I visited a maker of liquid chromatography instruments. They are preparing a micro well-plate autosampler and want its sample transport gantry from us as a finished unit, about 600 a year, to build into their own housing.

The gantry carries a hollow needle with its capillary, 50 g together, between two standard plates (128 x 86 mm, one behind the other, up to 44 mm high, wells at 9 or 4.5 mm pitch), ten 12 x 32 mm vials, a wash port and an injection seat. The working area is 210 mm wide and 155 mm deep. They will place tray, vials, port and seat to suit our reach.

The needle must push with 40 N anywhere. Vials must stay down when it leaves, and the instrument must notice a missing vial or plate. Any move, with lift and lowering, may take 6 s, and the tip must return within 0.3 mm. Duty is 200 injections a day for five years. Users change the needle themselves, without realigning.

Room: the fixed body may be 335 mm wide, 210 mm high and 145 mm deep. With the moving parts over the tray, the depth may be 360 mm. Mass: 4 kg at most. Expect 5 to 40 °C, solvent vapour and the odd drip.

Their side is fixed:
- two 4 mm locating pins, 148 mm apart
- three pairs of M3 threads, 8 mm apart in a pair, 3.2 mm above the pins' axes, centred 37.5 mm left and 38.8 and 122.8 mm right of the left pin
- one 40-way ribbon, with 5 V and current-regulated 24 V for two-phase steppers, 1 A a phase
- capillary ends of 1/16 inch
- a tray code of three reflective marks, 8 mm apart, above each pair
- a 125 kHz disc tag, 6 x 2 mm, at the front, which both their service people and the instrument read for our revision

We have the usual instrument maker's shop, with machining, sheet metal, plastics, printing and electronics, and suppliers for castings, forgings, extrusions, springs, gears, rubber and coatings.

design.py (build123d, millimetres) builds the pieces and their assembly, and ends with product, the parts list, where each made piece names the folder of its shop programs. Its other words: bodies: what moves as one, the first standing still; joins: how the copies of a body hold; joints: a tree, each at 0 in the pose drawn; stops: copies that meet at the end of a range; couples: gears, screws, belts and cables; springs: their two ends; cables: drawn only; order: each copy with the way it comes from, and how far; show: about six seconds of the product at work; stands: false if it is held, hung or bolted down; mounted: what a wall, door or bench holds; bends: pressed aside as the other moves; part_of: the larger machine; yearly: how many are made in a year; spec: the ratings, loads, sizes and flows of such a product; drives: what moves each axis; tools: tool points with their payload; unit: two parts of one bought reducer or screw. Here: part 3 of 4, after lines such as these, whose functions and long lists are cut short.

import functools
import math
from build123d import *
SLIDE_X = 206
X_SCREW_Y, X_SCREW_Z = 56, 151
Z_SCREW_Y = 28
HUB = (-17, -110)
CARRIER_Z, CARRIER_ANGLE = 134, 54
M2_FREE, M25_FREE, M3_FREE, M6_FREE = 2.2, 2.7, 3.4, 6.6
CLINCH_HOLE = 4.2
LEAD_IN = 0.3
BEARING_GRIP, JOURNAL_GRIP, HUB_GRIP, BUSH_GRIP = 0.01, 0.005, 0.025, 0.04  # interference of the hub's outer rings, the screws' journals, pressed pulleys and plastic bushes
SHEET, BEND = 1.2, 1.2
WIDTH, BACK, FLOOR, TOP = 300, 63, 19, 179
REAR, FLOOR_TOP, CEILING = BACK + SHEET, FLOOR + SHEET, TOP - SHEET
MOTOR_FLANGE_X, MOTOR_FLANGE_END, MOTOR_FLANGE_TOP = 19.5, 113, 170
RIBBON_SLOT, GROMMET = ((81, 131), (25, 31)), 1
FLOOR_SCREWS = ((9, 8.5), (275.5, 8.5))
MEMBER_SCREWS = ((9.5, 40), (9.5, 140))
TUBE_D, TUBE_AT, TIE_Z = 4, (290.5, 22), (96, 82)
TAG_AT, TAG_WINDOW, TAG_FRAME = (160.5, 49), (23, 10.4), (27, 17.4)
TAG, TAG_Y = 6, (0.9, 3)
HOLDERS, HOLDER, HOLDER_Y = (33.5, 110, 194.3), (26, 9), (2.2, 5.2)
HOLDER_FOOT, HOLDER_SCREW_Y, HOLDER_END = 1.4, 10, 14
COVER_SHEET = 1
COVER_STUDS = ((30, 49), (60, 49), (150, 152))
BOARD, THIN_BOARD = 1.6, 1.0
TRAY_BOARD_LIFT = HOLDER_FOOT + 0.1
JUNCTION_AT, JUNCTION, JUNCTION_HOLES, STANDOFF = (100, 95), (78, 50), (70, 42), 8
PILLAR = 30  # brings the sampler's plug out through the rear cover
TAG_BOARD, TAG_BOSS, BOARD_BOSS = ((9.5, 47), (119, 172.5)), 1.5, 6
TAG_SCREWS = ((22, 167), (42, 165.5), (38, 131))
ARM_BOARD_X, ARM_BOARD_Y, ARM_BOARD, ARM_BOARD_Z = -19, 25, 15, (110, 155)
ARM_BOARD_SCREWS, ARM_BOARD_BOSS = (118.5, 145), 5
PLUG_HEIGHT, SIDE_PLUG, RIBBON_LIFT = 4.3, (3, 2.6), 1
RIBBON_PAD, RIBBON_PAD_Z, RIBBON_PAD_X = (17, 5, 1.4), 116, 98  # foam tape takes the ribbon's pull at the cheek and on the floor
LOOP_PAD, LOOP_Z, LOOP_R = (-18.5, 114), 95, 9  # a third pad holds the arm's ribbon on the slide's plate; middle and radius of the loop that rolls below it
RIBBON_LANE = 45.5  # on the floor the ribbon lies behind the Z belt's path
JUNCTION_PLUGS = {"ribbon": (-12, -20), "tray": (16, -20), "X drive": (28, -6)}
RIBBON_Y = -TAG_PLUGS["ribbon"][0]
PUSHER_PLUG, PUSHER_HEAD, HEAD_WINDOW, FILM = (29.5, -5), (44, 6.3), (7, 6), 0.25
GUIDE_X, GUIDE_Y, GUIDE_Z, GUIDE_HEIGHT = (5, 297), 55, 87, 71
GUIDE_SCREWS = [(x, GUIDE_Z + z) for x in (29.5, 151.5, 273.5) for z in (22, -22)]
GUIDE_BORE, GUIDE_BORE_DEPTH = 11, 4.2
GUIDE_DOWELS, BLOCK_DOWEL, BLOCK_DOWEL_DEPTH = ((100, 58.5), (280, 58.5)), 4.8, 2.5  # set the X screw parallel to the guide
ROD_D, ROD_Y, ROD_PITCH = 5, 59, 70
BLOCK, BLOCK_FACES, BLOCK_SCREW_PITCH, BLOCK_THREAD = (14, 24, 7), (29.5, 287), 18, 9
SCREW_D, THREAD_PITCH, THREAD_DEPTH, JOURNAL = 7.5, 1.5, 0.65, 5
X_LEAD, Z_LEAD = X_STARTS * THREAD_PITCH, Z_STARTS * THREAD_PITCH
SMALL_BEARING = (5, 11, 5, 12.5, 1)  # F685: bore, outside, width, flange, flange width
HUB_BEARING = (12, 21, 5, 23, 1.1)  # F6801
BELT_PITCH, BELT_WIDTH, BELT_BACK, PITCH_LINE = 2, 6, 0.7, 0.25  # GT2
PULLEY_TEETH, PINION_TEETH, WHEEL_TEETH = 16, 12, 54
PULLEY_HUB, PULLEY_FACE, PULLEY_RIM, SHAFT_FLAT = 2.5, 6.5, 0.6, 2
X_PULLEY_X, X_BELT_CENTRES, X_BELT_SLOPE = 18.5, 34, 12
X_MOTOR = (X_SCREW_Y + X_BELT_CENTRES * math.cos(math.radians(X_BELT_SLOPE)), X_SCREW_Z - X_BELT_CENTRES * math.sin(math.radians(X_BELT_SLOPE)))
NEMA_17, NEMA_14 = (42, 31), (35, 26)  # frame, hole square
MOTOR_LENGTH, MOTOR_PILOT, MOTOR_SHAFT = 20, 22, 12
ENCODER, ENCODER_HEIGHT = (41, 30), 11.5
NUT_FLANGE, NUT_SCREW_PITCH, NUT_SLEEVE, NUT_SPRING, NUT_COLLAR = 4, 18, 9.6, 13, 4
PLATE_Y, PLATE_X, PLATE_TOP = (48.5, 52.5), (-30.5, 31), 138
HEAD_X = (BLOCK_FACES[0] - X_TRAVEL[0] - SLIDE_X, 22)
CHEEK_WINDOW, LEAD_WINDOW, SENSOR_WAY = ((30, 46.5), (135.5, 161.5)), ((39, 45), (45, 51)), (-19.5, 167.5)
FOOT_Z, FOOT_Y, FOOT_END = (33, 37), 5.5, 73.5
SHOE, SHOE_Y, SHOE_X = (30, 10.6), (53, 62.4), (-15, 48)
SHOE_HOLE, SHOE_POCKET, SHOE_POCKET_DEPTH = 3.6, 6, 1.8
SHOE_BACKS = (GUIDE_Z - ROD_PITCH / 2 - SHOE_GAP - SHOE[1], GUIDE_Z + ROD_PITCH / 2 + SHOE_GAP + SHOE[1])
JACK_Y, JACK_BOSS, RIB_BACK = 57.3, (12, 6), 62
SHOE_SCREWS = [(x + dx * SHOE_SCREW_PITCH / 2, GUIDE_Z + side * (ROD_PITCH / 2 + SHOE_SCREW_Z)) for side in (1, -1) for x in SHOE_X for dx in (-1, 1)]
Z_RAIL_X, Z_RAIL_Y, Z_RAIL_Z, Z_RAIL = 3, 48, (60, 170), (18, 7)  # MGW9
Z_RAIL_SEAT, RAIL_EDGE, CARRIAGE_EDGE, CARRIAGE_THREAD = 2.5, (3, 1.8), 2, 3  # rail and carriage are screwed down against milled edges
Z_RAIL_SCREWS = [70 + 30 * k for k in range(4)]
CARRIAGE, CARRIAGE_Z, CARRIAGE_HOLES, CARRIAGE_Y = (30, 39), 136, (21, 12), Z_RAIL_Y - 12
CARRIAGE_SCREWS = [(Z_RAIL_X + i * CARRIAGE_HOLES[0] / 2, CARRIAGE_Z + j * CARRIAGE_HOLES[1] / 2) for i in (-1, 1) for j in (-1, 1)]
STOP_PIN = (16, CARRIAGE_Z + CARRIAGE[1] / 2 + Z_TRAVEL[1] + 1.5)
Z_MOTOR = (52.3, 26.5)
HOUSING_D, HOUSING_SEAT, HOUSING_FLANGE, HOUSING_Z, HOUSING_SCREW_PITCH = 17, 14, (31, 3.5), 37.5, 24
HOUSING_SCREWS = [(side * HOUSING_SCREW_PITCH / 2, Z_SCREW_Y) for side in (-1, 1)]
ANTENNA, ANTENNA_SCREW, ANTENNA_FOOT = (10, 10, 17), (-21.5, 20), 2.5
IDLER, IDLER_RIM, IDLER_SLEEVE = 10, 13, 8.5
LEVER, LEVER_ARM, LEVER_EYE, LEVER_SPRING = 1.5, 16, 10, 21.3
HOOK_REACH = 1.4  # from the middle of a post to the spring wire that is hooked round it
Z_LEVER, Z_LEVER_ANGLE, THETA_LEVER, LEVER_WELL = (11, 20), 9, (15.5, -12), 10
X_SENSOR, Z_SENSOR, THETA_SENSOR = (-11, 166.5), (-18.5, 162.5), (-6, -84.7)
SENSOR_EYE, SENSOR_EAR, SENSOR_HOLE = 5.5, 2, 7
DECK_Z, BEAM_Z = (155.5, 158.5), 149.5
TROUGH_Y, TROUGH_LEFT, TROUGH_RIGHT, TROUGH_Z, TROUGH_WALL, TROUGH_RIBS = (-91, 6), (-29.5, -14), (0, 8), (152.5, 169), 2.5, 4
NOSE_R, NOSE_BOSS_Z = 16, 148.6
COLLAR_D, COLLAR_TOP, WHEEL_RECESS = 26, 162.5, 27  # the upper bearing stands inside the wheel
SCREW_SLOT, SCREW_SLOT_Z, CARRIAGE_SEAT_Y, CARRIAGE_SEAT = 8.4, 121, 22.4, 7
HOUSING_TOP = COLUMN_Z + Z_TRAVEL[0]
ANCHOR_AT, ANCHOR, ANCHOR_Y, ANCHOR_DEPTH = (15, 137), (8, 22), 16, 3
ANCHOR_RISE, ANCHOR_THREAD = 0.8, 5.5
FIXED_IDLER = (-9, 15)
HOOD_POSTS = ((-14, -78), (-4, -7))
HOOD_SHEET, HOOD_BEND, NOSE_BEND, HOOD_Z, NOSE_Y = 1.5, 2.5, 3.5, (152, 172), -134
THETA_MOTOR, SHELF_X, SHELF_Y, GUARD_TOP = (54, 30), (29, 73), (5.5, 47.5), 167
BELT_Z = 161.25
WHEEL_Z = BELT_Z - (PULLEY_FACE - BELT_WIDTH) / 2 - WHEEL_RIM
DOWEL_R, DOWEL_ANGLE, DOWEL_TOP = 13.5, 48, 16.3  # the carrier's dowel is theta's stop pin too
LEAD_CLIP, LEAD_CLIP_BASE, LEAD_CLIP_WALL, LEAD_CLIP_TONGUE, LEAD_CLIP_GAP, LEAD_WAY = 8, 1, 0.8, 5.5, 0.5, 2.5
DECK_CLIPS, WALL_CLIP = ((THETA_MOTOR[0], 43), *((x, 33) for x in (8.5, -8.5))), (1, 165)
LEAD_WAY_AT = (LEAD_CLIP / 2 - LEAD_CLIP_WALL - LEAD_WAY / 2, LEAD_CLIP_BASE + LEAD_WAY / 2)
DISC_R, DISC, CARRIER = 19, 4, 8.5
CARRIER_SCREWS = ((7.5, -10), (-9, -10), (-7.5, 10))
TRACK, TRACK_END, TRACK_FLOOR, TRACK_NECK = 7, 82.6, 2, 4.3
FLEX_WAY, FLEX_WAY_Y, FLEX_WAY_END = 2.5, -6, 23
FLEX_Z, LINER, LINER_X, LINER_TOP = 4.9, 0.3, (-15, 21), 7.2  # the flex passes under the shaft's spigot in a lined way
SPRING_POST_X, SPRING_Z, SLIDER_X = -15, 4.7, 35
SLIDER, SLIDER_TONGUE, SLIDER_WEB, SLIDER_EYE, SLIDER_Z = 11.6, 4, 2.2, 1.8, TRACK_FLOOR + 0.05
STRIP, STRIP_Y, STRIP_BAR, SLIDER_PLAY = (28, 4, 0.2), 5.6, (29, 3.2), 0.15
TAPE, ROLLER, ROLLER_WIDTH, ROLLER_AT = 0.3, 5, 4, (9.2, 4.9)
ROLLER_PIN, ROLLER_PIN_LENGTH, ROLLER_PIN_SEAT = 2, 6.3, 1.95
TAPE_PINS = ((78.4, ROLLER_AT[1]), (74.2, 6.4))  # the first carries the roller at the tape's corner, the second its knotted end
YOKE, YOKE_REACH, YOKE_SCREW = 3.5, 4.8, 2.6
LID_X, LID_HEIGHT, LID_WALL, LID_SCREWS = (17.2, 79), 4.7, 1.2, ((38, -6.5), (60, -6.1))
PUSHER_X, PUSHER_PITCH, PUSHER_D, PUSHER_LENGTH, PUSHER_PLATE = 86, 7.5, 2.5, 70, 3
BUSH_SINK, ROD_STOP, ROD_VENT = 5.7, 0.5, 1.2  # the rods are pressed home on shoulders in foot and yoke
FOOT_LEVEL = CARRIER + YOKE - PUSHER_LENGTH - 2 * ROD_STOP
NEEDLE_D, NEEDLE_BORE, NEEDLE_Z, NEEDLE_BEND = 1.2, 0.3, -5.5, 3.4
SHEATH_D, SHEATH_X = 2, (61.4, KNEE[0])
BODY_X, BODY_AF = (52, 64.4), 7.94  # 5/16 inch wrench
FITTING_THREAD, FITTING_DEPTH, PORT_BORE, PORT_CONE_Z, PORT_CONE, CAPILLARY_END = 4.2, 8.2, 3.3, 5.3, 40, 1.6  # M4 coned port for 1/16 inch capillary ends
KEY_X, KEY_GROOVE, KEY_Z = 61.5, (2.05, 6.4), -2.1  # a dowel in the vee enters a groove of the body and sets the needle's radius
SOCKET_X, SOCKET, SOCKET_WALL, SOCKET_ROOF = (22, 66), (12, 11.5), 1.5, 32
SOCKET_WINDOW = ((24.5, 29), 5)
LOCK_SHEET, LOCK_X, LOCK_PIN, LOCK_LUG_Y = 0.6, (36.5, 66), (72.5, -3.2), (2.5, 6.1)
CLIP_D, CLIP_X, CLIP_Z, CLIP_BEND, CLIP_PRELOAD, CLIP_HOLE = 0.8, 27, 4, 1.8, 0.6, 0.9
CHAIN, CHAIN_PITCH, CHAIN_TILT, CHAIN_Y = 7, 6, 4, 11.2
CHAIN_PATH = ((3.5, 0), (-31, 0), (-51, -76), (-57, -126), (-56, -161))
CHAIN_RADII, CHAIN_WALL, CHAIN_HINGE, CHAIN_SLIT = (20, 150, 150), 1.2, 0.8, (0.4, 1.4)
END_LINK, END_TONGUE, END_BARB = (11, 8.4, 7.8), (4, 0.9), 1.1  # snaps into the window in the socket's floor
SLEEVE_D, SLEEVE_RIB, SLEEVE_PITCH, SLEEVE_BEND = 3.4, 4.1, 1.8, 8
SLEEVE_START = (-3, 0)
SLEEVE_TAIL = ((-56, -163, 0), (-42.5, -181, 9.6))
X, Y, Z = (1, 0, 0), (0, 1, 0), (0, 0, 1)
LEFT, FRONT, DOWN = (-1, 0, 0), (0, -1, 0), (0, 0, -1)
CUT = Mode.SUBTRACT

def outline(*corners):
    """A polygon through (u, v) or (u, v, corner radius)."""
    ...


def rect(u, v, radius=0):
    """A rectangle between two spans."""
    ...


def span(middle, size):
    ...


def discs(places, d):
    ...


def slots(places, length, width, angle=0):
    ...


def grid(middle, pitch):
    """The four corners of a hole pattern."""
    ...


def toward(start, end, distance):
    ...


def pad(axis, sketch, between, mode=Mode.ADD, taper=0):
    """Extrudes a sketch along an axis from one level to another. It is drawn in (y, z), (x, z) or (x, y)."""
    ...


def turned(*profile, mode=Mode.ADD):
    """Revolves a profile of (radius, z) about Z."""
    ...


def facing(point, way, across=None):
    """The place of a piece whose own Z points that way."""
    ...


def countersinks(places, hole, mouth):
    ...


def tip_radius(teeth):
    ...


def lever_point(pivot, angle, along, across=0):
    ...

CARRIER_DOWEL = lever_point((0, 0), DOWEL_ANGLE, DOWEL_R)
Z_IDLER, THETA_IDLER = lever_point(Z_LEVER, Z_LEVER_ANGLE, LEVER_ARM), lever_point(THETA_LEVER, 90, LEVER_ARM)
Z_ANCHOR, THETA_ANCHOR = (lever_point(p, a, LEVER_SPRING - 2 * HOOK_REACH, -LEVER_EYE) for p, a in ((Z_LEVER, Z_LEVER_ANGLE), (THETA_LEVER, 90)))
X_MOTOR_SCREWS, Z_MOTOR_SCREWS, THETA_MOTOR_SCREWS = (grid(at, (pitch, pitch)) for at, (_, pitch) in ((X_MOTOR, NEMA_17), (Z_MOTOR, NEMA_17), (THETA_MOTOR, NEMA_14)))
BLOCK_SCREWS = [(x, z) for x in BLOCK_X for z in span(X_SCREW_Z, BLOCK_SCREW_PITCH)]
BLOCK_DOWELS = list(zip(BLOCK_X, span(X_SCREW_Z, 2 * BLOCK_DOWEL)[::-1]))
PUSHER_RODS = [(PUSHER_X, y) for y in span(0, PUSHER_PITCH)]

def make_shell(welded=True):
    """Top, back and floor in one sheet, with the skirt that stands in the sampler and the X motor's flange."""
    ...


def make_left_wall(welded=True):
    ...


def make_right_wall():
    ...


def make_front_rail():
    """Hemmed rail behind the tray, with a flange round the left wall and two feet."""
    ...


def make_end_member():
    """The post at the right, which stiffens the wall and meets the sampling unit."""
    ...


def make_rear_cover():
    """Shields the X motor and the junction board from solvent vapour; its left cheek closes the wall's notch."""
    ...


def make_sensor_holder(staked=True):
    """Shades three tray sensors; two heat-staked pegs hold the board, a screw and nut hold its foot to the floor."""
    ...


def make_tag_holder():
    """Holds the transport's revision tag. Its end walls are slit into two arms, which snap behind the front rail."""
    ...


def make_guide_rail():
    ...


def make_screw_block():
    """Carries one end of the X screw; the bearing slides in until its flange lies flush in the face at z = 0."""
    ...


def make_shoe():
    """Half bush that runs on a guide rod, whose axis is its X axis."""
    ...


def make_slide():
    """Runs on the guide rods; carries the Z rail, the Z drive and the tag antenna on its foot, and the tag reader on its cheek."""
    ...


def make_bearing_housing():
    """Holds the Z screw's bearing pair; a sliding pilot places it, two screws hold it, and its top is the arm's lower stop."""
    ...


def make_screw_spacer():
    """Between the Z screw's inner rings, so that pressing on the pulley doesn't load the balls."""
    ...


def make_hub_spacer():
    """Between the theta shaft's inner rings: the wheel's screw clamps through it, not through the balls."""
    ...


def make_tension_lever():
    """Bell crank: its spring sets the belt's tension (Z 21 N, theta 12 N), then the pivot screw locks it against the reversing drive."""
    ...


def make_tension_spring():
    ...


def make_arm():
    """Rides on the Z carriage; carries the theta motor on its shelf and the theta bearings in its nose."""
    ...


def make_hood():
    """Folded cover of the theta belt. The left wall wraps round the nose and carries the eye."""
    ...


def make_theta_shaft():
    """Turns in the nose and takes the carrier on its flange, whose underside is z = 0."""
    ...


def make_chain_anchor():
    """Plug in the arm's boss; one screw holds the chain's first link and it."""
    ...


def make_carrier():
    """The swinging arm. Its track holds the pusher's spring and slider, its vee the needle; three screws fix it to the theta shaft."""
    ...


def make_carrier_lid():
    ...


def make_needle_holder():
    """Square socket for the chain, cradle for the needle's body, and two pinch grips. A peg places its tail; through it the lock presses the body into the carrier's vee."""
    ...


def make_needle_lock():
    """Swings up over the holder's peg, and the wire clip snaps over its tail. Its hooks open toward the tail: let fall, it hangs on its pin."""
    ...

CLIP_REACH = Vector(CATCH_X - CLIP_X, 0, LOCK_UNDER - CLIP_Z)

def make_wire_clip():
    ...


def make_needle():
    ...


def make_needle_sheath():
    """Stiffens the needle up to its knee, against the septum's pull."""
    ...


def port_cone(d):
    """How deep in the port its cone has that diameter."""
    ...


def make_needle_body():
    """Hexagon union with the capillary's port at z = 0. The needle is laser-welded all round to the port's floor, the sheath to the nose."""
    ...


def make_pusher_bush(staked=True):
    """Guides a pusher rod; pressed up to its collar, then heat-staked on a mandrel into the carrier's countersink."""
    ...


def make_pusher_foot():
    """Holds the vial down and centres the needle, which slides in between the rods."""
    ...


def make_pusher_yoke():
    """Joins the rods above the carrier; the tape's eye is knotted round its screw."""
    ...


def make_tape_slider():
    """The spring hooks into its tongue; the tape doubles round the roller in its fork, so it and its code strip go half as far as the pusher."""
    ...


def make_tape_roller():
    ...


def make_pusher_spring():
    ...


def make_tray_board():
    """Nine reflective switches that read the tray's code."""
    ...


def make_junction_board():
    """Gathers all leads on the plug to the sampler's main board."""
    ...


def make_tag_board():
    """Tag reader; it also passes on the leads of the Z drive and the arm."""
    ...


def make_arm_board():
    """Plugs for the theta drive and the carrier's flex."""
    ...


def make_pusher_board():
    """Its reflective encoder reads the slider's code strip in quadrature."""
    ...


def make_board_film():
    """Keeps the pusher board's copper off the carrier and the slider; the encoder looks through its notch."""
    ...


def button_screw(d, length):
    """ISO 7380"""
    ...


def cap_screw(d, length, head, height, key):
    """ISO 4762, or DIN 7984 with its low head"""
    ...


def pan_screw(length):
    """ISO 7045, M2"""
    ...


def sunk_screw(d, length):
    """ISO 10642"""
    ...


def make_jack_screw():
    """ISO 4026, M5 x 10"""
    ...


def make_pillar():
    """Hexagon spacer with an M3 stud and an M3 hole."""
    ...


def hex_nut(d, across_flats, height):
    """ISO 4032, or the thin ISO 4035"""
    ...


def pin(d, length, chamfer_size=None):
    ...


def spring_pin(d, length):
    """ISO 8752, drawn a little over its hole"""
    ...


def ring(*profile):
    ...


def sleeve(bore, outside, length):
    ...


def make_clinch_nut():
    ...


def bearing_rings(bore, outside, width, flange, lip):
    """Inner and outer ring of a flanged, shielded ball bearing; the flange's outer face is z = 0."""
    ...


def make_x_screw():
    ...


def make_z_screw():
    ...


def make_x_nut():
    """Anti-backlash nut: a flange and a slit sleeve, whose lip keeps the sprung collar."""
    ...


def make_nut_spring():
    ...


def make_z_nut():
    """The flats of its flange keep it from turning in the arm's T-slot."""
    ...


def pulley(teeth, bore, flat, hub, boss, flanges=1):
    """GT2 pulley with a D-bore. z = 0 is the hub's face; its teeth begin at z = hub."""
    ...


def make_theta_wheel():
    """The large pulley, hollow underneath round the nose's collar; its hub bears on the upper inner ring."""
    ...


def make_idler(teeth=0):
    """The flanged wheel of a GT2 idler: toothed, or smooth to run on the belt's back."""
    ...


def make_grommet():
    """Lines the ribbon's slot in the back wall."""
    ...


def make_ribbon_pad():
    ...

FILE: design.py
def make_lead_clip():
    """The leads run along X; they are pushed in under the tongue's lip."""
    back, (y, z) = LEAD_CLIP / 2, LEAD_WAY_AT
    tip, lip, roof, gap = back - LEAD_CLIP_TONGUE, y - LEAD_WAY / 2, z + LEAD_WAY / 2, LEAD_CLIP_BASE + LEAD_CLIP_GAP
    with BuildPart() as clip:
        pad(X, outline((-back, 0), (back, 0), (back, roof + LEAD_CLIP_WALL, 1), (tip, roof + LEAD_CLIP_WALL), (tip, roof), (lip - LEAD_CLIP_WALL, gap), (lip, gap),
                       (lip, roof, 0.3), (lip + LEAD_WAY, roof, 0.3), (lip + LEAD_WAY, LEAD_CLIP_BASE), (-back, LEAD_CLIP_BASE)), span(0, LEAD_CLIP))
    return clip.part


def make_flex_liner():
    """Tape laid into the carrier's way, so that the flex doesn't chafe."""
    with BuildPart() as liner:
        pad(X, rect(span(FLEX_WAY_Y, FLEX_WAY), (TRACK_FLOOR, LINER_TOP)), LINER_X)
        pad(X, rect(span(FLEX_WAY_Y, FLEX_WAY - 2 * LINER), (TRACK_FLOOR + LINER, LINER_TOP)), LINER_X, CUT)
    return liner.part


def make_belt(*wheels):
    """A closed belt round (centre, radius), taken anticlockwise; a wheel that runs on its back has a negative radius."""
    def face(lift):
        circles = [(Vector(centre), (radius if radius > 0 else radius - BELT_BACK) + lift) for centre, radius in wheels]
        pairs = list(zip(circles, circles[1:] + circles[:1]))
        ways = [math.atan2((b - a).Y, (b - a).X) + math.asin((ra - rb) / (b - a).length) for (a, ra), (b, rb) in pairs]
        on = lambda centre, radius, way: centre + Vector(math.sin(way), -math.cos(way)) * radius
        with BuildSketch(mode=Mode.PRIVATE) as sketch:
            with BuildLine():
                for (first, second), way, before in zip(pairs, ways, ways[-1:] + ways):
                    wrap = (way - before) % math.tau if first[1] > 0 else -((before - way) % math.tau)
                    ThreePointArc(on(*first, before), on(*first, before + wrap / 2), on(*first, way))
                    Line(on(*first, way), on(*second, way))
            make_face()
        return sketch.sketch

    with BuildPart() as belt:
        pad(Z, face(BELT_BACK), (0, BELT_WIDTH))
        pad(Z, face(0), (0, BELT_WIDTH), CUT)
    return belt.part


def make_motor_case(frame, holes):
    """Stator with its end shields; the mounting face is z = 0."""
    half, cut = frame / 2, 4
    corners = [(sx * x, sy * y) for sx, sy, flip in ((1, 1, 1), (-1, 1, -1), (-1, -1, 1), (1, -1, -1)) for x, y in ((half, half - cut), (half - cut, half))[::flip]]
    with BuildPart() as case:
        pad(Z, outline(*corners), (-MOTOR_LENGTH, 0))
        pad(Z, discs([(0, 0)], MOTOR_PILOT), (0, 2))
        pad(Z, discs([(0, 0)], JOURNAL + 0.06), (-MOTOR_LENGTH, 2), CUT)
        pad(Z, discs([(0, 0)], 26), (4.9 - MOTOR_LENGTH, -4.9), CUT)
        pad(Z, discs(grid((0, 0), (holes, holes)), 3), (-5.5, 0), CUT)
    return case.part


def make_motor_rotor():
    """Rotor, shaft with its flat, and the encoder's disc."""
    r, disc = JOURNAL / 2, -MOTOR_LENGTH - 5
    with BuildPart() as rotor:
        turned((0, disc - 2), (r, disc - 2), (r, disc - 0.5), (11, disc - 0.5), (11, disc), (r, disc), (r, 4.95 - MOTOR_LENGTH), (12.8, 4.95 - MOTOR_LENGTH), (12.8, -4.95), (r, -4.95),
               (r, MOTOR_SHAFT - LEAD_IN), (r - LEAD_IN, MOTOR_SHAFT), (0, MOTOR_SHAFT))
        pad(Z, rect((SHAFT_FLAT, JOURNAL), span(0, JOURNAL)), (2.1, MOTOR_SHAFT), CUT)
    return rotor.part


def make_encoder():
    """Black cap of the optical encoder on the motor's back, with its latches and its plug's socket at +X."""
    length, width = ENCODER
    top, end = -MOTOR_LENGTH, -MOTOR_LENGTH - ENCODER_HEIGHT
    with BuildPart() as cap:
        pad(Z, outline((-length / 2, -width / 2, 14), (length / 2, -width / 2, 2), (length / 2, width / 2, 2), (-length / 2, width / 2, 14)), (end, top))
        pad(Z, discs([(0, 0)], 23), (end + 3, top), CUT)
        pad(Z, discs([(0, 0)], 8), (end, end + 0.6), CUT)
        pad(Z, slots([(-12, 0), (11, 0)], 12, 2.5, 90), (end, end + 0.6), CUT)
        pad(X, rect(span(0, 11), (end + 3, end + 7.5)), (length / 2 - 5, length), CUT)
        for side in (-1, 1):
            pad(Y, outline((-7, end + 1), (4, end + 1), (4, end + 4), (-0.5, end + 4), (-0.5, top - 1), (-2.5, top - 1), (-2.5, end + 4), (-7, end + 4)), (side * width / 2, side * (width / 2 + 0.8)))
    return cap.part


def z_rail_section(play=0):
    w, h = Z_RAIL[0] / 2 + play, Z_RAIL[1] + play
    side = [(w, 0), (w, -4.2 + play), (w - 0.8, -4.9 + play), (w - 0.8, -5.1 + play), (w, -5.8 + play), (w, -h)]
    return outline(*side, *((-x, y) for x, y in side[::-1]))


def make_z_rail():
    with BuildPart() as rail:
        pad(Z, z_rail_section(), Z_RAIL_Z)
        pad(Y, discs([(0, z) for z in Z_RAIL_SCREWS], 3.5), (-Z_RAIL[1], 0), CUT)
        pad(Y, discs([(0, z) for z in Z_RAIL_SCREWS], 6), (-Z_RAIL[1], -Z_RAIL_SEAT), CUT)
    return rail.part


def make_z_carriage():
    face = CARRIAGE_Y - Z_RAIL_Y
    with BuildPart() as carriage:
        pad(Z, rect(span(0, CARRIAGE[0]), (face, -2.9)), span(0, CARRIAGE[1]))
        pad(Z, z_rail_section(0.03), span(0, CARRIAGE[1]), CUT)
        pad(Y, discs(grid((0, 0), CARRIAGE_HOLES), 3), (face, face + CARRIAGE_THREAD), CUT)
    return carriage.part


def make_home_sensor():
    """Reflective switch with a screw ear; it looks along +Z."""
    head = span(SENSOR_EYE, 5)
    with BuildPart() as sensor:
        pad(Z, rect((-2.4, head[1]), span(0, 4.8), 0.6), (0, SENSOR_EAR))
        pad(Z, rect(head, span(0, 4.8), 0.6), (SENSOR_EAR, 5.6))
        pad(Z, discs([(0, 0)], M2_FREE), (0, SENSOR_EAR), CUT)
        pad(Z, discs([(SENSOR_EYE, y) for y in span(0, 2.2)], 1.6), (5.1, 5.6), CUT)
    return sensor.part

def make_antenna():
    """Potted ferrite coil, level with the tag; its foot's screw is at the origin."""
    (width, depth, height), front = ANTENNA, FOOT_Y - ANTENNA_SCREW[1]
    with BuildPart() as antenna:
        pad(Y, outline((-width / 2, 0), (width / 2, 0), (width / 2, height, width / 2 - 0.1), (-width / 2, height, width / 2 - 0.1)), (front, front + depth))
        pad(Z, rect(span(0, width), (front + depth - 2, 4), 1.5), (0, ANTENNA_FOOT))
        pad(Z, discs([(0, 0)], M3_FREE), (0, ANTENNA_FOOT), CUT)
    return antenna.part


def make_code_strip():
    with BuildPart() as strip:
        pad(Z, rect(span(0, STRIP[0]), span(0, STRIP[1])), (0, STRIP[2]))
    return strip.part


def end_link():
    """The chain's plug, along X up to its tip at x = 0. A tongue in its floor carries the barb."""
    (length, width, height), (tongue, thick), bore = END_LINK, END_TONGUE, CHAIN - 2 * CHAIN_WALL
    floor, catch = -height / 2, SOCKET_WINDOW[0][0] + 0.2 - SOCKET_ROOF
    with BuildPart(mode=Mode.PRIVATE) as link:
        pad(X, rect(span(0, width), span(0, height), 0.6), (-length, 0))
        chamfer(link.faces().sort_by(Axis.X)[-1].edges(), 0.5)
        pad(X, rect(span(0, bore), span(0, bore)), (-length, 0), CUT)
        pad(Z, rect((catch - 2, -1), span(0, bore + 0.6)), (floor, -bore / 2), CUT)
        pad(Y, outline((-1, floor), (-1, floor + thick), (catch - 1.4, floor + thick), (catch - 1.4, floor), (catch, floor), (catch, floor - END_BARB), (catch + 0.6, floor - END_BARB), (catch + 3.6, floor)), span(0, tongue))
    return link.part


def make_chain():
    """One-piece guide chain for the capillary: slit from both sides between its links, so that it bends either way, and open along both sides."""
    plug, (root, mouth), half = end_link(), CHAIN_SLIT, CHAIN / 2 + 0.2
    with BuildPart() as chain:
        with BuildLine() as path:
            FilletPolyline(*CHAIN_PATH, radius=CHAIN_RADII)
        line = Wire(path.edges()).trim(0, 1 - (END_LINK[0] - 0.5) / Wire(path.edges()).length)
        with BuildSketch(Plane(line @ 0, x_dir=Z, z_dir=line % 0)):
            Rectangle(CHAIN, CHAIN)
            Rectangle(CHAIN - 2 * CHAIN_WALL, CHAIN - 2 * CHAIN_WALL, mode=CUT)
        sweep(path=line)
        steps = range(1, int(line.length // CHAIN_PITCH) + 1)
        links = [Plane(line.position_at(s, PositionMode.LENGTH), x_dir=line.tangent_at(s, PositionMode.LENGTH), z_dir=Z).location for s in (k * CHAIN_PITCH + 1 for k in steps)]
        with BuildSketch(mode=Mode.PRIVATE) as gaps:
            with Locations(*links[:-1]):
                with Locations((CHAIN_PITCH / 2, CHAIN / 2), (CHAIN_PITCH / 2, -CHAIN / 2)):
                    Rectangle(2.6, 2.8)
        pad(Z, gaps.sketch, span(0, CHAIN - 3), CUT)
        wedges = [outline((-root / 2, side * CHAIN_HINGE / 2), (root / 2, side * CHAIN_HINGE / 2), (mouth / 2, side * half), (-mouth / 2, side * half)) for side in (-1, 1)]
        with BuildSketch(mode=Mode.PRIVATE) as slits:
            with Locations(*links):
                add(wedges)
        pad(Z, slits.sketch, span(0, CHAIN + 1), CUT)
        add(Plane(CHAIN_PATH[-1], x_dir=line % 1, z_dir=Z).location * plug)
        # the first link's eye; its screw is countersunk, so that the sleeve slides back over it when the chain is plugged in
        way, face, seat = Vector(Y).rotate(Axis.X, -CHAIN_TILT), ANCHOR_Y - ANCHOR_RISE - CHAIN_Y, CHAIN / 2 - CHAIN_WALL
        for d, (start, end), mode in ((5.4, (seat, face), Mode.ADD), (4.6, (-CHAIN, seat), CUT), (M2_FREE, (0, face), CUT)):
            with BuildSketch(Plane(way * start, z_dir=way)):
                Circle(d / 2)
            extrude(amount=end - start, mode=mode)
        countersinks([Plane(way * seat, z_dir=-way).location], M2_FREE, 4.5)
    return chain.part


def sleeve_path():
    with BuildLine(mode=Mode.PRIVATE) as path:
        FilletPolyline(*((*p, 0) for p in (SLEEVE_START, *CHAIN_PATH[1:-1])), *SLEEVE_TAIL, radius=(*CHAIN_RADII, SLEEVE_BEND))
    return Wire(path.edges())


def make_sleeve():
    """Strip-wound metal hose round the capillary; it lies loose in the chain, and slides back 14 mm when that is plugged in."""
    line = sleeve_path()
    across = lambda s: Plane(line.position_at(s, PositionMode.LENGTH), z_dir=line.tangent_at(s, PositionMode.LENGTH))
    with BuildPart() as hose:
        with BuildSketch(across(0)):
            Circle(SLEEVE_D / 2)
        sweep(path=line)
        fillet(hose.faces().sort_by_distance(line @ 1)[0].edges(), 0.5)
        with Locations(*(across(line.length - 3 - k * SLEEVE_PITCH).location for k in range(int(line.length // SLEEVE_PITCH) - 2))):
            Cylinder(SLEEVE_RIB / 2, 0.65 * SLEEVE_PITCH)
        with BuildSketch(across(0)):
            Circle(1)
        sweep(path=line, mode=CUT)
    return hose.part


def make_cable_tie():
    """Push-mount tie round the tube."""
    wall, barb = WIDTH - SHEET - TUBE_AT[0], WIDTH - TUBE_AT[0] + 0.02
    with BuildPart() as tie:
        pad(Z, discs([(0, 0)], TUBE_D + 2), span(0, 2.6))
        pad(Z, rect((-7, -2.4), span(0, 4.4), 0.6), span(0, 4.6))
        pad(Z, rect((2.4, wall), span(0, 4.4)), span(0, 4))
        pad(X, discs([(0, 0)], 3.1), (wall, barb))
        pad(X, discs([(0, 0)], 3.9) & rect(span(0, 4), span(0, 1.6)), (barb, barb + 1.6), taper=14)
        pad(X, rect(span(0, 1.2), span(0, 4)), (wall - 2, barb + 2), CUT)
        pad(Z, discs([(0, 0)], TUBE_D + 0.1), span(0, 5), CUT)
    return tie.part


FERRULE_Z = FITTING_THREAD + 0.1


def make_fitting():
    """Capillary nut for a 4 mm wrench; z = 0 is the needle body's back."""
    with BuildPart() as fitting:
        with BuildSketch(Plane.XY.offset(-6)):
            RegularPolygon(2, 6, major_radius=False)
        extrude(amount=4)
        turned((0, -2), (2, -2), (2, 3), (1.6, 3.4), (1.6, FERRULE_Z), (0, FERRULE_Z))
        pad(Z, discs([(0, 0)], CAPILLARY_END + 0.05), (-6, 6), CUT)
    return fitting.part


def make_ferrule():
    """The nut drives it into the port's cone, where it seals and grips the capillary's end."""
    bore, back, nose = CAPILLARY_END / 2, PORT_BORE - 0.1, CAPILLARY_END + 0.2
    return ring((bore, FERRULE_Z), (back / 2, FERRULE_Z), (back / 2, port_cone(back)), (nose / 2, port_cone(nose)), (bore, port_cone(nose)))


# ================================================================ places
SLIDE = Pos(SLIDE_X, 0, 0)
HUB_AT = (SLIDE_X + HUB[0], HUB[1])
CARRIER_AT = Location((*HUB_AT, CARRIER_Z), (0, 0, CARRIER_ANGLE))
X_MOTOR_AT = facing((MOTOR_FLANGE_X + SHEET, *X_MOTOR), LEFT, DOWN)
Z_MOTOR_AT = SLIDE * facing((*Z_MOTOR, FOOT_Z[1]), DOWN)
THETA_MOTOR_AT = SLIDE * Pos(*THETA_MOTOR, DECK_Z[0])
X_NUT_AT = SLIDE * facing((HEAD_X[1], X_SCREW_Y, X_SCREW_Z), X)
X_SCREW_AT = facing((0, X_SCREW_Y, X_SCREW_Z), X)
CHAIN_AT = SLIDE * Location((ANCHOR_AT[0], CHAIN_Y, ANCHOR_AT[1]), (CHAIN_TILT, 0, 0))
MOTORS = (X_MOTOR_AT, Z_MOTOR_AT)
SMALL_BEARINGS = (facing((BLOCK_FACES[0], X_SCREW_Y, X_SCREW_Z), X), facing((BLOCK_FACES[1], X_SCREW_Y, X_SCREW_Z), LEFT),
                  SLIDE * Pos(0, Z_SCREW_Y, HOUSING_TOP - 0.5), SLIDE * facing((0, Z_SCREW_Y, FOOT_Z[0]), DOWN))
HUB_BEARINGS = (facing((*HUB_AT, NOSE_BOSS_Z - HUB_BEARING[4]), DOWN), Pos(*HUB_AT, COLLAR_TOP + HUB_BEARING[4]))
IDLERS = (SLIDE * facing((*Z_IDLER, FOOT_Z[0] - LEVER), DOWN), SLIDE * Pos(*THETA_IDLER, DECK_Z[1] + LEVER), SLIDE * Pos(*FIXED_IDLER, DECK_Z[1] + LEVER))
SENSORS = (SLIDE * facing((X_SENSOR[0], PLATE_Y[1], X_SENSOR[1]), Y), SLIDE * facing((Z_SENSOR[0], PLATE_Y[0], Z_SENSOR[1]), FRONT, DOWN), SLIDE * facing((*THETA_SENSOR, TROUGH_Z[0] + SENSOR_EAR), DOWN, LEFT))
SPRING_LIFT = LEVER + 2.5
Z_EYE, THETA_EYE = lever_point(Z_LEVER, Z_LEVER_ANGLE, 0, -LEVER_EYE), lever_point(THETA_LEVER, 90, 0, -LEVER_EYE)
TENSION_SPRINGS = [SLIDE * facing((*toward(eye, anchor, -HOOK_REACH), z), Vector(anchor) - Vector(eye), (Vector(anchor) - Vector(eye)).cross(Vector(Z)))
                   for eye, anchor, z in ((Z_EYE, Z_ANCHOR, FOOT_Z[0] - SPRING_LIFT), (THETA_EYE, THETA_ANCHOR, DECK_Z[1] + SPRING_LIFT))]
PUSHER_SPRING_AT = CARRIER_AT * facing((SPRING_POST_X - HOOK_REACH, 0, SPRING_Z), X)
JUNCTION_BOARD_AT = facing((JUNCTION_AT[0], BACK + STANDOFF + PILLAR, JUNCTION_AT[1]), Y, LEFT)
TRAY_BOARD_AT = facing((0, HOLDER_Y[1] + THIN_BOARD, FLOOR_TOP + TRAY_BOARD_LIFT), FRONT)
TAG_BOARD_AT = SLIDE * facing((PLATE_X[0] - TAG_BOSS, 0, 0), LEFT, FRONT)
ARM_BOARD_AT = SLIDE * facing((ARM_BOARD_X, ARM_BOARD_Y, 0), FRONT)
LEAD_CLIPS = (*(SLIDE * Pos(*p, DECK_Z[1]) for p in DECK_CLIPS), SLIDE * facing((WALL_CLIP[0], TROUGH_Y[1], WALL_CLIP[1]), Y, Z))
LOOP_PAD_AT = SLIDE * facing((LOOP_PAD[0], PLATE_Y[0], LOOP_PAD[1]), FRONT)
PULLEY_R = tip_radius(PULLEY_TEETH)
RIBBON_OUT, JUNCTION_Y = JUNCTION_AT[0] - JUNCTION_PLUGS["ribbon"][0], BACK + STANDOFF + PILLAR + BOARD
BODY_AT = CARRIER_AT * facing((BODY_X[0], 0, NEEDLE_Z), X, Z)
ROLLERS = ((SLIDER_X + ROLLER_AT[0], ROLLER_AT[1]), TAPE_PINS[0])

if __name__ == "__main__":
    small_inner, small_outer = bearing_rings(*SMALL_BEARING)
    hub_inner, hub_outer = bearing_rings(*HUB_BEARING)
    screw_block, shoe, sensor_holder, lever, tension_spring = make_screw_block(), make_shoe(), make_sensor_holder(), make_tension_lever(), make_tension_spring()
    motor_case, motor_rotor, encoder, home_sensor, tie = make_motor_case(*NEMA_17), make_motor_rotor(), make_encoder(), make_home_sensor(), make_cable_tie()
    bush, idler_wheel, ribbon_pad, roller, pillar, jack_screw = make_pusher_bush(), make_idler(), make_ribbon_pad(), make_tape_roller(), make_pillar(), make_jack_screw()
    screw_pulley, motor_pulley = (pulley(PULLEY_TEETH, bore, SHAFT_FLAT, PULLEY_HUB, 6.5, flanges) for bore, flanges in ((JOURNAL - HUB_GRIP, 1), (JOURNAL, 2)))
    idler_sleeve = ring((1.55, 0), (3, 0), (3, 0.3), (2, 0.3), (2, IDLER_SLEEVE - 0.3), (3, IDLER_SLEEVE - 0.3), (3, IDLER_SLEEVE), (1.55, IDLER_SLEEVE))
    lead_clip = make_lead_clip()
    belt_inset = PULLEY_HUB + (PULLEY_FACE - BELT_WIDTH) / 2

    assembly = Compound(children=[
        # frame
        Pos() * make_shell(),  # Shell-1
        Pos() * make_left_wall(),  # Left wall-1
        Pos() * make_right_wall(),  # Right wall-1
        Pos() * make_front_rail(),  # Front rail-1
        Pos() * make_end_member(),  # End member-1
        Pos() * make_rear_cover(),  # Rear cover-1
        *[Pos(x, y, FLOOR_TOP + SHEET) * make_clinch_nut() for x, y in FLOOR_SCREWS],  # Clinch nut
        *[facing((x, y, z), DOWN) * button_screw(3, 6) for (x, y), z in zip(FLOOR_SCREWS, (FLOOR - SHEET, FLOOR))],  # Floor screw
        *[facing((WIDTH, y, z), X) * button_screw(3, 6) for y, z in MEMBER_SCREWS],  # Member screw
        *[facing((x, BACK, z), Y) * pin(3, 6, 0.05) for x, z in COVER_STUDS],  # Cover stud
        *[facing((x, REAR + COVER_SHEET, z), Y) * hex_nut(3, 5.5, 2.4) for x, z in COVER_STUDS],  # Cover nut
        *[facing((x, BACK, z), Y) * sleeve(3, CLINCH_HOLE, STANDOFF) for x, z in grid(JUNCTION_AT, JUNCTION_HOLES)],  # Standoff
        *[facing((x, BACK + STANDOFF, z), Y) * pillar for x, z in grid(JUNCTION_AT, JUNCTION_HOLES)],  # Pillar
        JUNCTION_BOARD_AT * make_junction_board(),  # Junction board-1
        *[facing((x, JUNCTION_Y, z), Y) * button_screw(3, 6) for x, z in grid(JUNCTION_AT, JUNCTION_HOLES)],  # Junction screw
        *[Pos(x, 0, FLOOR_TOP) * sensor_holder for x in HOLDERS],  # Sensor holder
        *[facing((x, HOLDER_SCREW_Y, FLOOR), DOWN) * button_screw(3, 5) for x in HOLDERS],  # Holder screw
        *[Pos(x, HOLDER_SCREW_Y, FLOOR_TOP + HOLDER_FOOT) * hex_nut(3, 5.5, 2.4) for x in HOLDERS],  # Holder nut
        TRAY_BOARD_AT * make_tray_board(),  # Tray board-1
        Pos(TAG_AT[0], 0, TAG_AT[1]) * make_tag_holder(),  # Tag holder-1
        facing((TAG_AT[0], TAG_Y[0], TAG_AT[1]), Y) * pin(TAG, 2),  # Revision tag-1
        Pos(*TUBE_AT, TIE_Z[0]) * tie,  # Black tie-1
        Pos(*TUBE_AT, TIE_Z[1]) * tie,  # White tie-1
        Pos() * make_grommet(),  # Grommet-1
        *[place * ribbon_pad for place in (facing((RIBBON_PAD_X, RIBBON_LANE, FLOOR_TOP), Z, Y), SLIDE * facing((PLATE_X[0] - TAG_BOSS, RIBBON_Y, RIBBON_PAD_Z), LEFT), LOOP_PAD_AT)],  # Ribbon pad
        # X axis
        Pos() * make_guide_rail(),  # Guide rail-1
        *[facing((GUIDE_X[0], ROD_Y, z), X) * pin(ROD_D, GUIDE_X[1] - GUIDE_X[0]) for z in span(GUIDE_Z, ROD_PITCH)],  # Guide rod
        *[facing((x, GUIDE_Y + GUIDE_BORE_DEPTH, z), FRONT) * cap_screw(6, 12, 10, 4, 4) for x, z in GUIDE_SCREWS],  # Guide screw
        *[facing((x, REAR, z), Y) * hex_nut(6, 10, 5.2) for x, z in GUIDE_SCREWS],  # Guide nut
        *[facing((x, REAR + 0.8, z), FRONT) * pin(3, 8) for x, z in GUIDE_DOWELS],  # Guide dowel
        *[place * screw_block for place in SMALL_BEARINGS[:2]],  # Screw block
        *[facing((x, BACK - BLOCK_DOWEL_DEPTH, z), Y) * pin(2, 4) for x, z in BLOCK_DOWELS],  # Block dowel
        *[facing((x, REAR, z), Y) * button_screw(3, 8) for x, z in BLOCK_SCREWS],  # Block screw
        *[place * small_inner for place in SMALL_BEARINGS],  # Screw bearing inner
        *[place * small_outer for place in SMALL_BEARINGS],  # Screw bearing outer
        X_SCREW_AT * make_x_screw(),  # X screw-1
        X_NUT_AT * make_x_nut(),  # X nut-1
        X_NUT_AT * Pos(Z=NUT_FLANGE + NUT_SPRING) * sleeve(NUT_SLEEVE, 12.4, NUT_COLLAR),  # X nut collar-1
        X_NUT_AT * make_nut_spring(),  # X nut spring-1
        *[X_NUT_AT * Pos(0, y, NUT_FLANGE) * button_screw(3, 10) for y in span(0, NUT_SCREW_PITCH)],  # Nut screw
        *[place * motor_case for place in MOTORS],  # Motor
        *[place * motor_rotor for place in MOTORS],  # Motor rotor
        *[place * encoder for place in MOTORS],  # Motor encoder
        *[facing((MOTOR_FLANGE_X, *p), LEFT) * button_screw(3, 5) for p in X_MOTOR_SCREWS],  # X motor screw
        facing((X_PULLEY_X, X_SCREW_Y, X_SCREW_Z), LEFT) * screw_pulley,  # Screw pulley-1
        facing((X_PULLEY_X, *X_MOTOR), LEFT, DOWN) * motor_pulley,  # Motor pulley-1
        facing((X_PULLEY_X - belt_inset - BELT_WIDTH, 0, 0), X) * make_belt(((X_SCREW_Y, X_SCREW_Z), PULLEY_R), (X_MOTOR, PULLEY_R)),  # X belt-1
        # slide and Z axis
        SLIDE * make_slide(),  # Slide-1
        *[SLIDE * Location((x, ROD_Y, z), (0, turn, 0)) * shoe for z, turn in zip(span(GUIDE_Z, ROD_PITCH)[::-1], (0, 180)) for x in SHOE_X],  # Shoe
        *[SLIDE * facing((x, SHOE_Y[1] - SHOE_POCKET_DEPTH, z), Y) * button_screw(3, 12) for x, z in SHOE_SCREWS],  # Shoe screw
        *[SLIDE * facing((x, JACK_Y, SHOE_BACKS[0] - 10), DOWN) * jack_screw for x in SHOE_X],  # Jack screw
        *[SLIDE * facing((x, JACK_Y, FOOT_Z[0]), DOWN) * hex_nut(5, 8, 2.5) for x in SHOE_X],  # Jack nut
        TAG_BOARD_AT * make_tag_board(),  # Tag board-1
        *[SLIDE * facing((PLATE_X[0] - TAG_BOSS - THIN_BOARD, y, z), LEFT) * button_screw(2.5, 5) for y, z in TAG_SCREWS],  # Tag board screw
        SLIDE * Pos(*ANTENNA_SCREW, FOOT_Z[1]) * make_antenna(),  # Antenna-1
        SLIDE * Pos(*ANTENNA_SCREW, FOOT_Z[1] + ANTENNA_FOOT) * button_screw(3, 6),  # Antenna screw-1
        SLIDE * Pos(Z_RAIL_X, Z_RAIL_Y, 0) * make_z_rail(),  # Z rail-1
        SLIDE * Pos(Z_RAIL_X, Z_RAIL_Y, CARRIAGE_Z) * make_z_carriage(),  # Z carriage-1
        *[SLIDE * facing((Z_RAIL_X, Z_RAIL_Y - Z_RAIL_SEAT, z), FRONT) * cap_screw(3, 6, 5.5, 3, 2.5) for z in Z_RAIL_SCREWS],  # Z rail screw
        SLIDE * facing((STOP_PIN[0], PLATE_Y[1], STOP_PIN[1]), FRONT) * spring_pin(3, 12),  # Stop pin-1
        SLIDE * Pos(0, Z_SCREW_Y, HOUSING_Z) * make_bearing_housing(),  # Bearing housing-1
        *[SLIDE * Pos(*p, HOUSING_Z + HOUSING_FLANGE[1]) * button_screw(3, 8) for p in HOUSING_SCREWS],  # Housing screw
        SLIDE * Pos(0, Z_SCREW_Y, FOOT_Z[0] + SMALL_BEARING[2]) * make_screw_spacer(),  # Screw spacer-1
        SLIDE * Pos(0, Z_SCREW_Y, 0) * make_z_screw(),  # Z screw-1
        SLIDE * Pos(0, Z_SCREW_Y, 0) * make_z_nut(),  # Z nut-1
        *[SLIDE * facing((*p, FOOT_Z[0]), DOWN) * button_screw(3, 8) for p in Z_MOTOR_SCREWS],  # Z motor screw
        SLIDE * facing((0, Z_SCREW_Y, FOOT_Z[0]), DOWN) * screw_pulley,  # Screw pulley-2
        SLIDE * facing((*Z_MOTOR, FOOT_Z[0]), DOWN) * motor_pulley,  # Motor pulley-2
        SLIDE * Pos(Z=FOOT_Z[0] - belt_inset - BELT_WIDTH) * make_belt(((0, Z_SCREW_Y), PULLEY_R), (Z_IDLER, -IDLER / 2), (Z_MOTOR, PULLEY_R)),  # Z belt-1
        # tensioners and home sensors
        SLIDE * Location((*Z_LEVER, FOOT_Z[0] - LEVER), (0, 0, Z_LEVER_ANGLE)) * lever,  # Tension lever-1
        SLIDE * Location((*THETA_LEVER, DECK_Z[1]), (0, 0, 90)) * lever,  # Tension lever-2
        SLIDE * facing((*Z_LEVER, FOOT_Z[0] - LEVER), DOWN) * button_screw(3, 5),  # Lever screw-1
        SLIDE * Pos(*THETA_LEVER, DECK_Z[1] + LEVER) * button_screw(3, 5),  # Lever screw-2
        *[SLIDE * facing((*p, z), DOWN) * spring_pin(2, 8) for p, z in ((Z_EYE, FOOT_Z[0]), (Z_ANCHOR, FOOT_Z[0] + 2.5))],  # Spring post
        *[SLIDE * Pos(*p, z) * spring_pin(2, 8) for p, z in ((THETA_EYE, DECK_Z[1]), (THETA_ANCHOR, DECK_Z[1] - 2.5))],  # Spring post
        *[place * tension_spring for place in TENSION_SPRINGS],  # Tension spring
        *[place * idler_sleeve for place in IDLERS[:2]],  # Idler sleeve
        *[place * idler_wheel for place in IDLERS[:2]],  # Idler
        IDLERS[2] * idler_sleeve,  # Corner idler sleeve-1
        IDLERS[2] * make_idler(PULLEY_TEETH),  # Corner idler-1
        *[place * facing((0, 0, -LEVER), DOWN) * make_clinch_nut() for place in IDLERS[:2]],  # Idler nut
        *[place * Pos(Z=IDLER_SLEEVE) * button_screw(3, 12) for place in IDLERS],  # Idler screw
        *[place * home_sensor for place in SENSORS],  # Home sensor
        *[place * Pos(Z=SENSOR_EAR) * pan_screw(5) for place in SENSORS[:2]],  # Sensor screw
        SENSORS[2] * facing((0, 0, 0), DOWN) * pan_screw(5),  # Sensor screw-3
        SLIDE * facing((SENSOR_WAY[0], Z_RAIL_Y, SENSOR_WAY[1]), Y) * sleeve(1.2, 3, 5),  # Lead sleeve-1
        # arm and theta axis
        SLIDE * make_arm(),  # Arm-1
        *[SLIDE * facing((x, CARRIAGE_SEAT_Y, z), FRONT) * cap_screw(3, 16, 5.5, 3, 2.5) for x, z in CARRIAGE_SCREWS],  # Carriage screw
        ARM_BOARD_AT * make_arm_board(),  # Arm board-1
        *[SLIDE * facing((ARM_BOARD_X, ARM_BOARD_Y - THIN_BOARD, z), FRONT) * button_screw(2.5, 5) for z in ARM_BOARD_SCREWS],  # Arm board screw
        *[place * lead_clip for place in LEAD_CLIPS],  # Lead clip
        SLIDE * make_hood(),  # Hood-1
        *[SLIDE * Pos(*p, HOOD_Z[1]) * button_screw(3, 8) for p in HOOD_POSTS],  # Hood screw
        THETA_MOTOR_AT * make_motor_case(*NEMA_14),  # Theta motor-1
        THETA_MOTOR_AT * motor_rotor,  # Theta motor rotor-1
        THETA_MOTOR_AT * encoder,  # Theta motor encoder-1
        *[SLIDE * Pos(*p, DECK_Z[1]) * button_screw(3, 6) for p in THETA_MOTOR_SCREWS],  # Theta motor screw
        SLIDE * Pos(*THETA_MOTOR, BELT_Z - belt_inset) * pulley(PINION_TEETH, JOURNAL, SHAFT_FLAT, PULLEY_HUB, 6.5, 2),  # Theta pinion-1
        CARRIER_AT * Pos(Z=WHEEL_Z - CARRIER_Z) * make_theta_wheel(),  # Theta wheel-1
        Pos(*HUB_AT, BELT_Z + BELT_WIDTH + 0.25) * sleeve(4.3, 12, 1),  # Wheel washer-1
        Pos(*HUB_AT, BELT_Z + BELT_WIDTH + 1.25) * button_screw(4, 8),  # Wheel screw-1
        SLIDE * Pos(Z=BELT_Z) * make_belt((HUB, tip_radius(WHEEL_TEETH)), (THETA_IDLER, -IDLER / 2), (THETA_MOTOR, tip_radius(PINION_TEETH)), (FIXED_IDLER, PULLEY_R)),  # Theta belt-1
        *[place * hub_inner for place in HUB_BEARINGS],  # Hub bearing inner
        *[place * hub_outer for place in HUB_BEARINGS],  # Hub bearing outer
        Pos(*HUB_AT, NOSE_BOSS_Z - HUB_BEARING[4] + HUB_BEARING[2]) * make_hub_spacer(),  # Hub spacer-1
        CARRIER_AT * Pos(Z=CARRIER) * make_theta_shaft(),  # Theta shaft-1
        CARRIER_AT * Pos(*CARRIER_DOWEL, DOWEL_TOP - 12) * spring_pin(2, 12),  # Carrier dowel-1
        SLIDE * facing((ANCHOR_AT[0], ANCHOR_Y + ANCHOR_DEPTH, ANCHOR_AT[1]), FRONT) * make_chain_anchor(),  # Chain anchor-1
        CHAIN_AT * make_chain(),  # Guide chain-1
        SLIDE * facing((ANCHOR_AT[0], CHAIN_Y + CHAIN / 2 - CHAIN_WALL, ANCHOR_AT[1]), FRONT) * sunk_screw(2, 10),  # Chain screw-1
        CHAIN_AT * make_sleeve(),  # Capillary sleeve-1
        # carrier, needle and pusher
        CARRIER_AT * make_carrier(),  # Carrier-1
        *[CARRIER_AT * facing((*p, 0), DOWN) * sunk_screw(3, 12) for p in CARRIER_SCREWS],  # Carrier screw
        CARRIER_AT * make_flex_liner(),  # Flex liner-1
        CARRIER_AT * Pos(Z=CARRIER) * make_board_film(),  # Board film-1
        CARRIER_AT * Pos(Z=CARRIER + FILM) * make_pusher_board(),  # Pusher board-1
        CARRIER_AT * Pos(Z=CARRIER) * make_carrier_lid(),  # Carrier lid-1
        *[CARRIER_AT * Pos(*p, CARRIER + LID_HEIGHT) * pan_screw(8) for p in LID_SCREWS],  # Lid screw
        CARRIER_AT * make_needle_holder(),  # Needle holder-1
        CARRIER_AT * Pos(KEY_X, 0, KEY_Z) * pin(2, 4),  # Needle dowel-1
        BODY_AT * make_needle_body(),  # Needle body-1
        BODY_AT * make_fitting(),  # Capillary fitting-1
        BODY_AT * make_ferrule(),  # Ferrule-1
        BODY_AT * Pos(Z=FITTING_DEPTH - 15) * sleeve(NEEDLE_BORE, CAPILLARY_END, 15),  # Capillary end-1
        CARRIER_AT * make_needle(),  # Needle-1
        CARRIER_AT * facing((SHEATH_X[0], 0, NEEDLE_Z), X) * make_needle_sheath(),  # Needle sheath-1
        CARRIER_AT * make_needle_lock(),  # Needle lock-1

        CARRIER_AT * facing((CLIP_X, 0, CLIP_Z), -CLIP_REACH, Vector(Y).cross(-CLIP_REACH)) * make_wire_clip(),  # Wire clip-1
        CARRIER_AT * facing((LOCK_PIN[0], -8, LOCK_PIN[1]), Y) * spring_pin(2, 16),  # Lock pin-1
        *[CARRIER_AT * facing((x, -7, z), Y) * pin(2, 14) for x, z in TAPE_PINS],  # Tape pin
        *[CARRIER_AT * Pos(*p) * bush for p in PUSHER_RODS],  # Pusher bush
        *[CARRIER_AT * Pos(*p, FOOT_LEVEL + ROD_STOP) * pin(PUSHER_D, PUSHER_LENGTH, 0.45) for p in PUSHER_RODS],  # Pusher rod
        CARRIER_AT * Pos(PUSHER_X, 0, FOOT_LEVEL) * make_pusher_foot(),  # Pusher foot-1
        CARRIER_AT * Pos(PUSHER_X, 0, CARRIER) * make_pusher_yoke(),  # Pusher yoke-1
        CARRIER_AT * Pos(PUSHER_X - YOKE_SCREW, 0, CARRIER + YOKE) * pan_screw(3),  # Tape screw-1
        CARRIER_AT * Pos(SLIDER_X, 0, SLIDER_Z) * make_tape_slider(),  # Tape slider-1
        CARRIER_AT * Pos(SLIDER_X + SLIDER - STRIP_BAR[0] / 2, STRIP_Y, SLIDER_Z + STRIP_BAR[1]) * make_code_strip(),  # Code strip-1
        CARRIER_AT * facing((ROLLERS[0][0], -ROLLER_PIN_LENGTH / 2, ROLLERS[0][1]), Y) * pin(ROLLER_PIN, ROLLER_PIN_LENGTH),  # Roller pin-1
        *[CARRIER_AT * facing((x, -ROLLER_WIDTH / 2, z), Y) * roller for x, z in ROLLERS],  # Tape roller
        CARRIER_AT * Pos(SPRING_POST_X, 0, 0) * spring_pin(2, 8),  # Spring post-5
        PUSHER_SPRING_AT * make_pusher_spring(),  # Pusher spring-1
    ])


# ================================================================ product
def made(folder, material, finish, **more):
    return {"folder": folder, "material": material, "finish": finish, **more}


def bought(name, finish="stainless steel", **more):
    return {"bought": name, "finish": finish, **more}


def copies(name, first, last=None):
    """Copies 1 to first, or first to last."""
    return [f"{name}-{k}" for k in (range(first, last + 1) if last else range(1, first + 1))]


def thread(male, d, pitch, start, end):
    return {"male": male, "d": d, "pitch": pitch, "from": start, "to": end}


def spot(place, *point):
    return [round(v, 3) for v in (place * Pos(*point)).position]


def put(what, way=None, travel=20, **more):
    return {"put": [what] if isinstance(what, str) else what, **({"from": [round(v, 4) for v in way], "travel": travel} if way else {}), **more}


def backward(distance):
    """A move along the carrier, toward its hub."""
    return [round(v * distance, 3) for v in BACKWARD]


def hinge(name, on, at, axis, **more):
    return {"name": name, "type": "hinge", "on": on, "moves": name, "at": at, "axis": axis, **more}


def motor(k, name="Motor"):
    return [f"{name}{part}-{k}" for part in ("", " rotor", " encoder")]


def motor_threads(_, pitch):
    return [thread(False, 3, 0.5, [*p, 0], [*p, -5.5]) for p in grid((0, 0), (pitch, pitch))]


def bearing(kind, k):
    return [f"{kind} bearing inner-{k}", f"{kind} bearing outer-{k}"]


def idler(k, name="Idler"):
    return [f"{name} sleeve-{k}", f"{name}-{k}"]


def lead(d, finish, *stations):
    """A cable through (body, point, point, ...)."""
    points = [(body, Vector(p)) for body, *some in stations for p in some]
    ways = [(b - a).normalized() for (_, a), (_, b) in zip(points, points[1:])]
    ways = [ways[0], *((a + b).normalized() for a, b in zip(ways, ways[1:])), ways[-1]]
    return {"d": d, "finish": finish, "through": [[body, [round(v, 2) for v in p], [round(v, 3) for v in way]] for (body, p), way in zip(points, ways)]}


def ribbon(strands, d, finish, *stations):
    """Wires side by side through (body, the way across the ribbon, point, point, ...)."""
    offsets = [(k - (strands - 1) / 2) * d for k in range(strands)]
    return [lead(d, finish, *((body, *(Vector(p) + Vector(across).normalized() * s for p in some)) for body, across, *some in stations)) for s in offsets]


def on(body, place, *points):
    return (body, *(spot(place, *p) for p in points))


ALONG, ACROSS = (tuple(Vector(v).rotate(Axis.Z, CARRIER_ANGLE)) for v in (X, Y))
BACKWARD = tuple(-Vector(ALONG))
# The castings are aged to T6 before machining, and the large sheets are brushed free of burrs; neither is listed as a step
STAINLESS, CAST, BRIGHT, GREY = "stainless steel 304", "aluminium A356", "stainless steel", "#b4b6b8 aluminium"
HARD_CLINCH = "stainless steel 420"  # self-clinching parts of the hardened kind that is sold for stainless sheet
STEPPER = "stepper motor NEMA 17 x 20, 1.8 deg, 24 V chopper 1 A, 0.13 Nm, with 16-tooth GT2 pulley and 500-line optical encoder 5 V"
SMALL_STEPPER = "stepper motor NEMA 14 x 20, 1.8 deg, 24 V chopper 0.8 A, 0.1 Nm, with 12-tooth GT2 pinion and 500-line optical encoder 5 V"
X_UNIT = f"lead screw {SCREW_D} x {X_LEAD:g}, 303 rolled and end-machined to order, with anti-backlash acetal nut"
Z_UNIT = f"lead screw {SCREW_D} x {Z_LEAD:g}, 303 rolled and end-machined to order, with flanged acetal nut"
FITTING_UNIT = "capillary end 1/16 inch with M4 nut, 4 mm hexagon, and PEEK ferrule"
RAIL_UNIT = "miniature linear guide MGW9C, rail 110"
IDLER_UNIT, TOOTHED_IDLER_UNIT = "smooth flanged idler pulley 3 x 10 with ball bearing", "flanged idler pulley GT2, 16 teeth, bore 3, with ball bearing"
BLACK_ANODISED = "#202224 aluminium"
RIBBON, AMBER, LEAD = "#8a5a3c plastic", "#d8862c plastic", "black plastic"


def plug(body, place, at, level, run=3):
    """For a place along an upright plug, whose mouth is at that level of its board, a lead's last stretch into it."""
    return lambda along=0: on(body, place, *((at[0] + along, at[1], z) for z in (level + math.copysign(run, level), level)))


def side_plug(body, place, at, way, level, run=3):
    """The same for a plug that lies on its board, with its mouth that way."""
    return lambda along=0: on(body, place, *((at[0] + way[0] * s + abs(way[1]) * along, at[1] + way[1] * s + abs(way[0]) * along, level) for s in (SIDE_PLUG[1] + run, SIDE_PLUG[1])))


def drive_leads(body, place, frame, finish, motor_way, encoder_way, common, apart, socket):
    """A motor's four phase wires and its encoder's four, which meet and run to one 8-way plug."""
    ends = ((frame / 2, -MOTOR_LENGTH + 3), (ENCODER[0] / 2 - 5, -MOTOR_LENGTH - ENCODER_HEIGHT + 5.2))
    return [lead(1.1, finish, on(body, place, (x, 0, z), (max(x, ENCODER[0] / 2) + 1.5, 0, z)), (body, *way, *(Vector(p) + Vector(apart) * side for p in common)), socket(2.5 * side))
            for (x, z), way, side in zip(ends, (motor_way, encoder_way), (1, -1))]


def clipped(*places):
    """Points of a lead where it enters and leaves each of these clips."""
    return [spot(place, x, *LEAD_WAY_AT) for place in places for x in span(0, LEAD_CLIP)[::-1]]


def wrap(centre, d, *angles):
    """Points of the pusher's tape round a pin or roller."""
    return [(x, 0, z) for x, z in (lever_point(centre, angle, (d + TAPE) / 2 + 0.01) for angle in angles)]


def slid(*points):
    return [(SLIDE_X + x, y, z) for x, y, z in points]


LOOP_Y = PLATE_Y[0] - LOOP_R - 0.2


def rolling(*angles):
    """Points of the loop in the arm's ribbon, from the slide's plate round to the arm."""
    return [(ARM_BOARD_X, *lever_point((LOOP_Y, LOOP_Z), angle, LOOP_R)) for angle in angles]


RIBBON_X, RIBBON_Z = SLIDE_X + PLATE_X[0] - TAG_BOSS - THIN_BOARD - RIBBON_LIFT, FLOOR_TOP + 0.7
SLOT_Z, OVER_TAG_BOARD, UNDER_TAG_BOARD = sum(RIBBON_SLOT[1]) / 2, THIN_BOARD + SIDE_PLUG[0] / 2, -SIDE_PLUG[0] / 2
TAPE_RUNS, TAPE_X = span(ROLLER_AT[1], ROLLER + TAPE + 0.02), PUSHER_X - YOKE_REACH - TAPE / 2
TRAY_OUT = JUNCTION_AT[0] - JUNCTION_PLUGS["tray"][0]
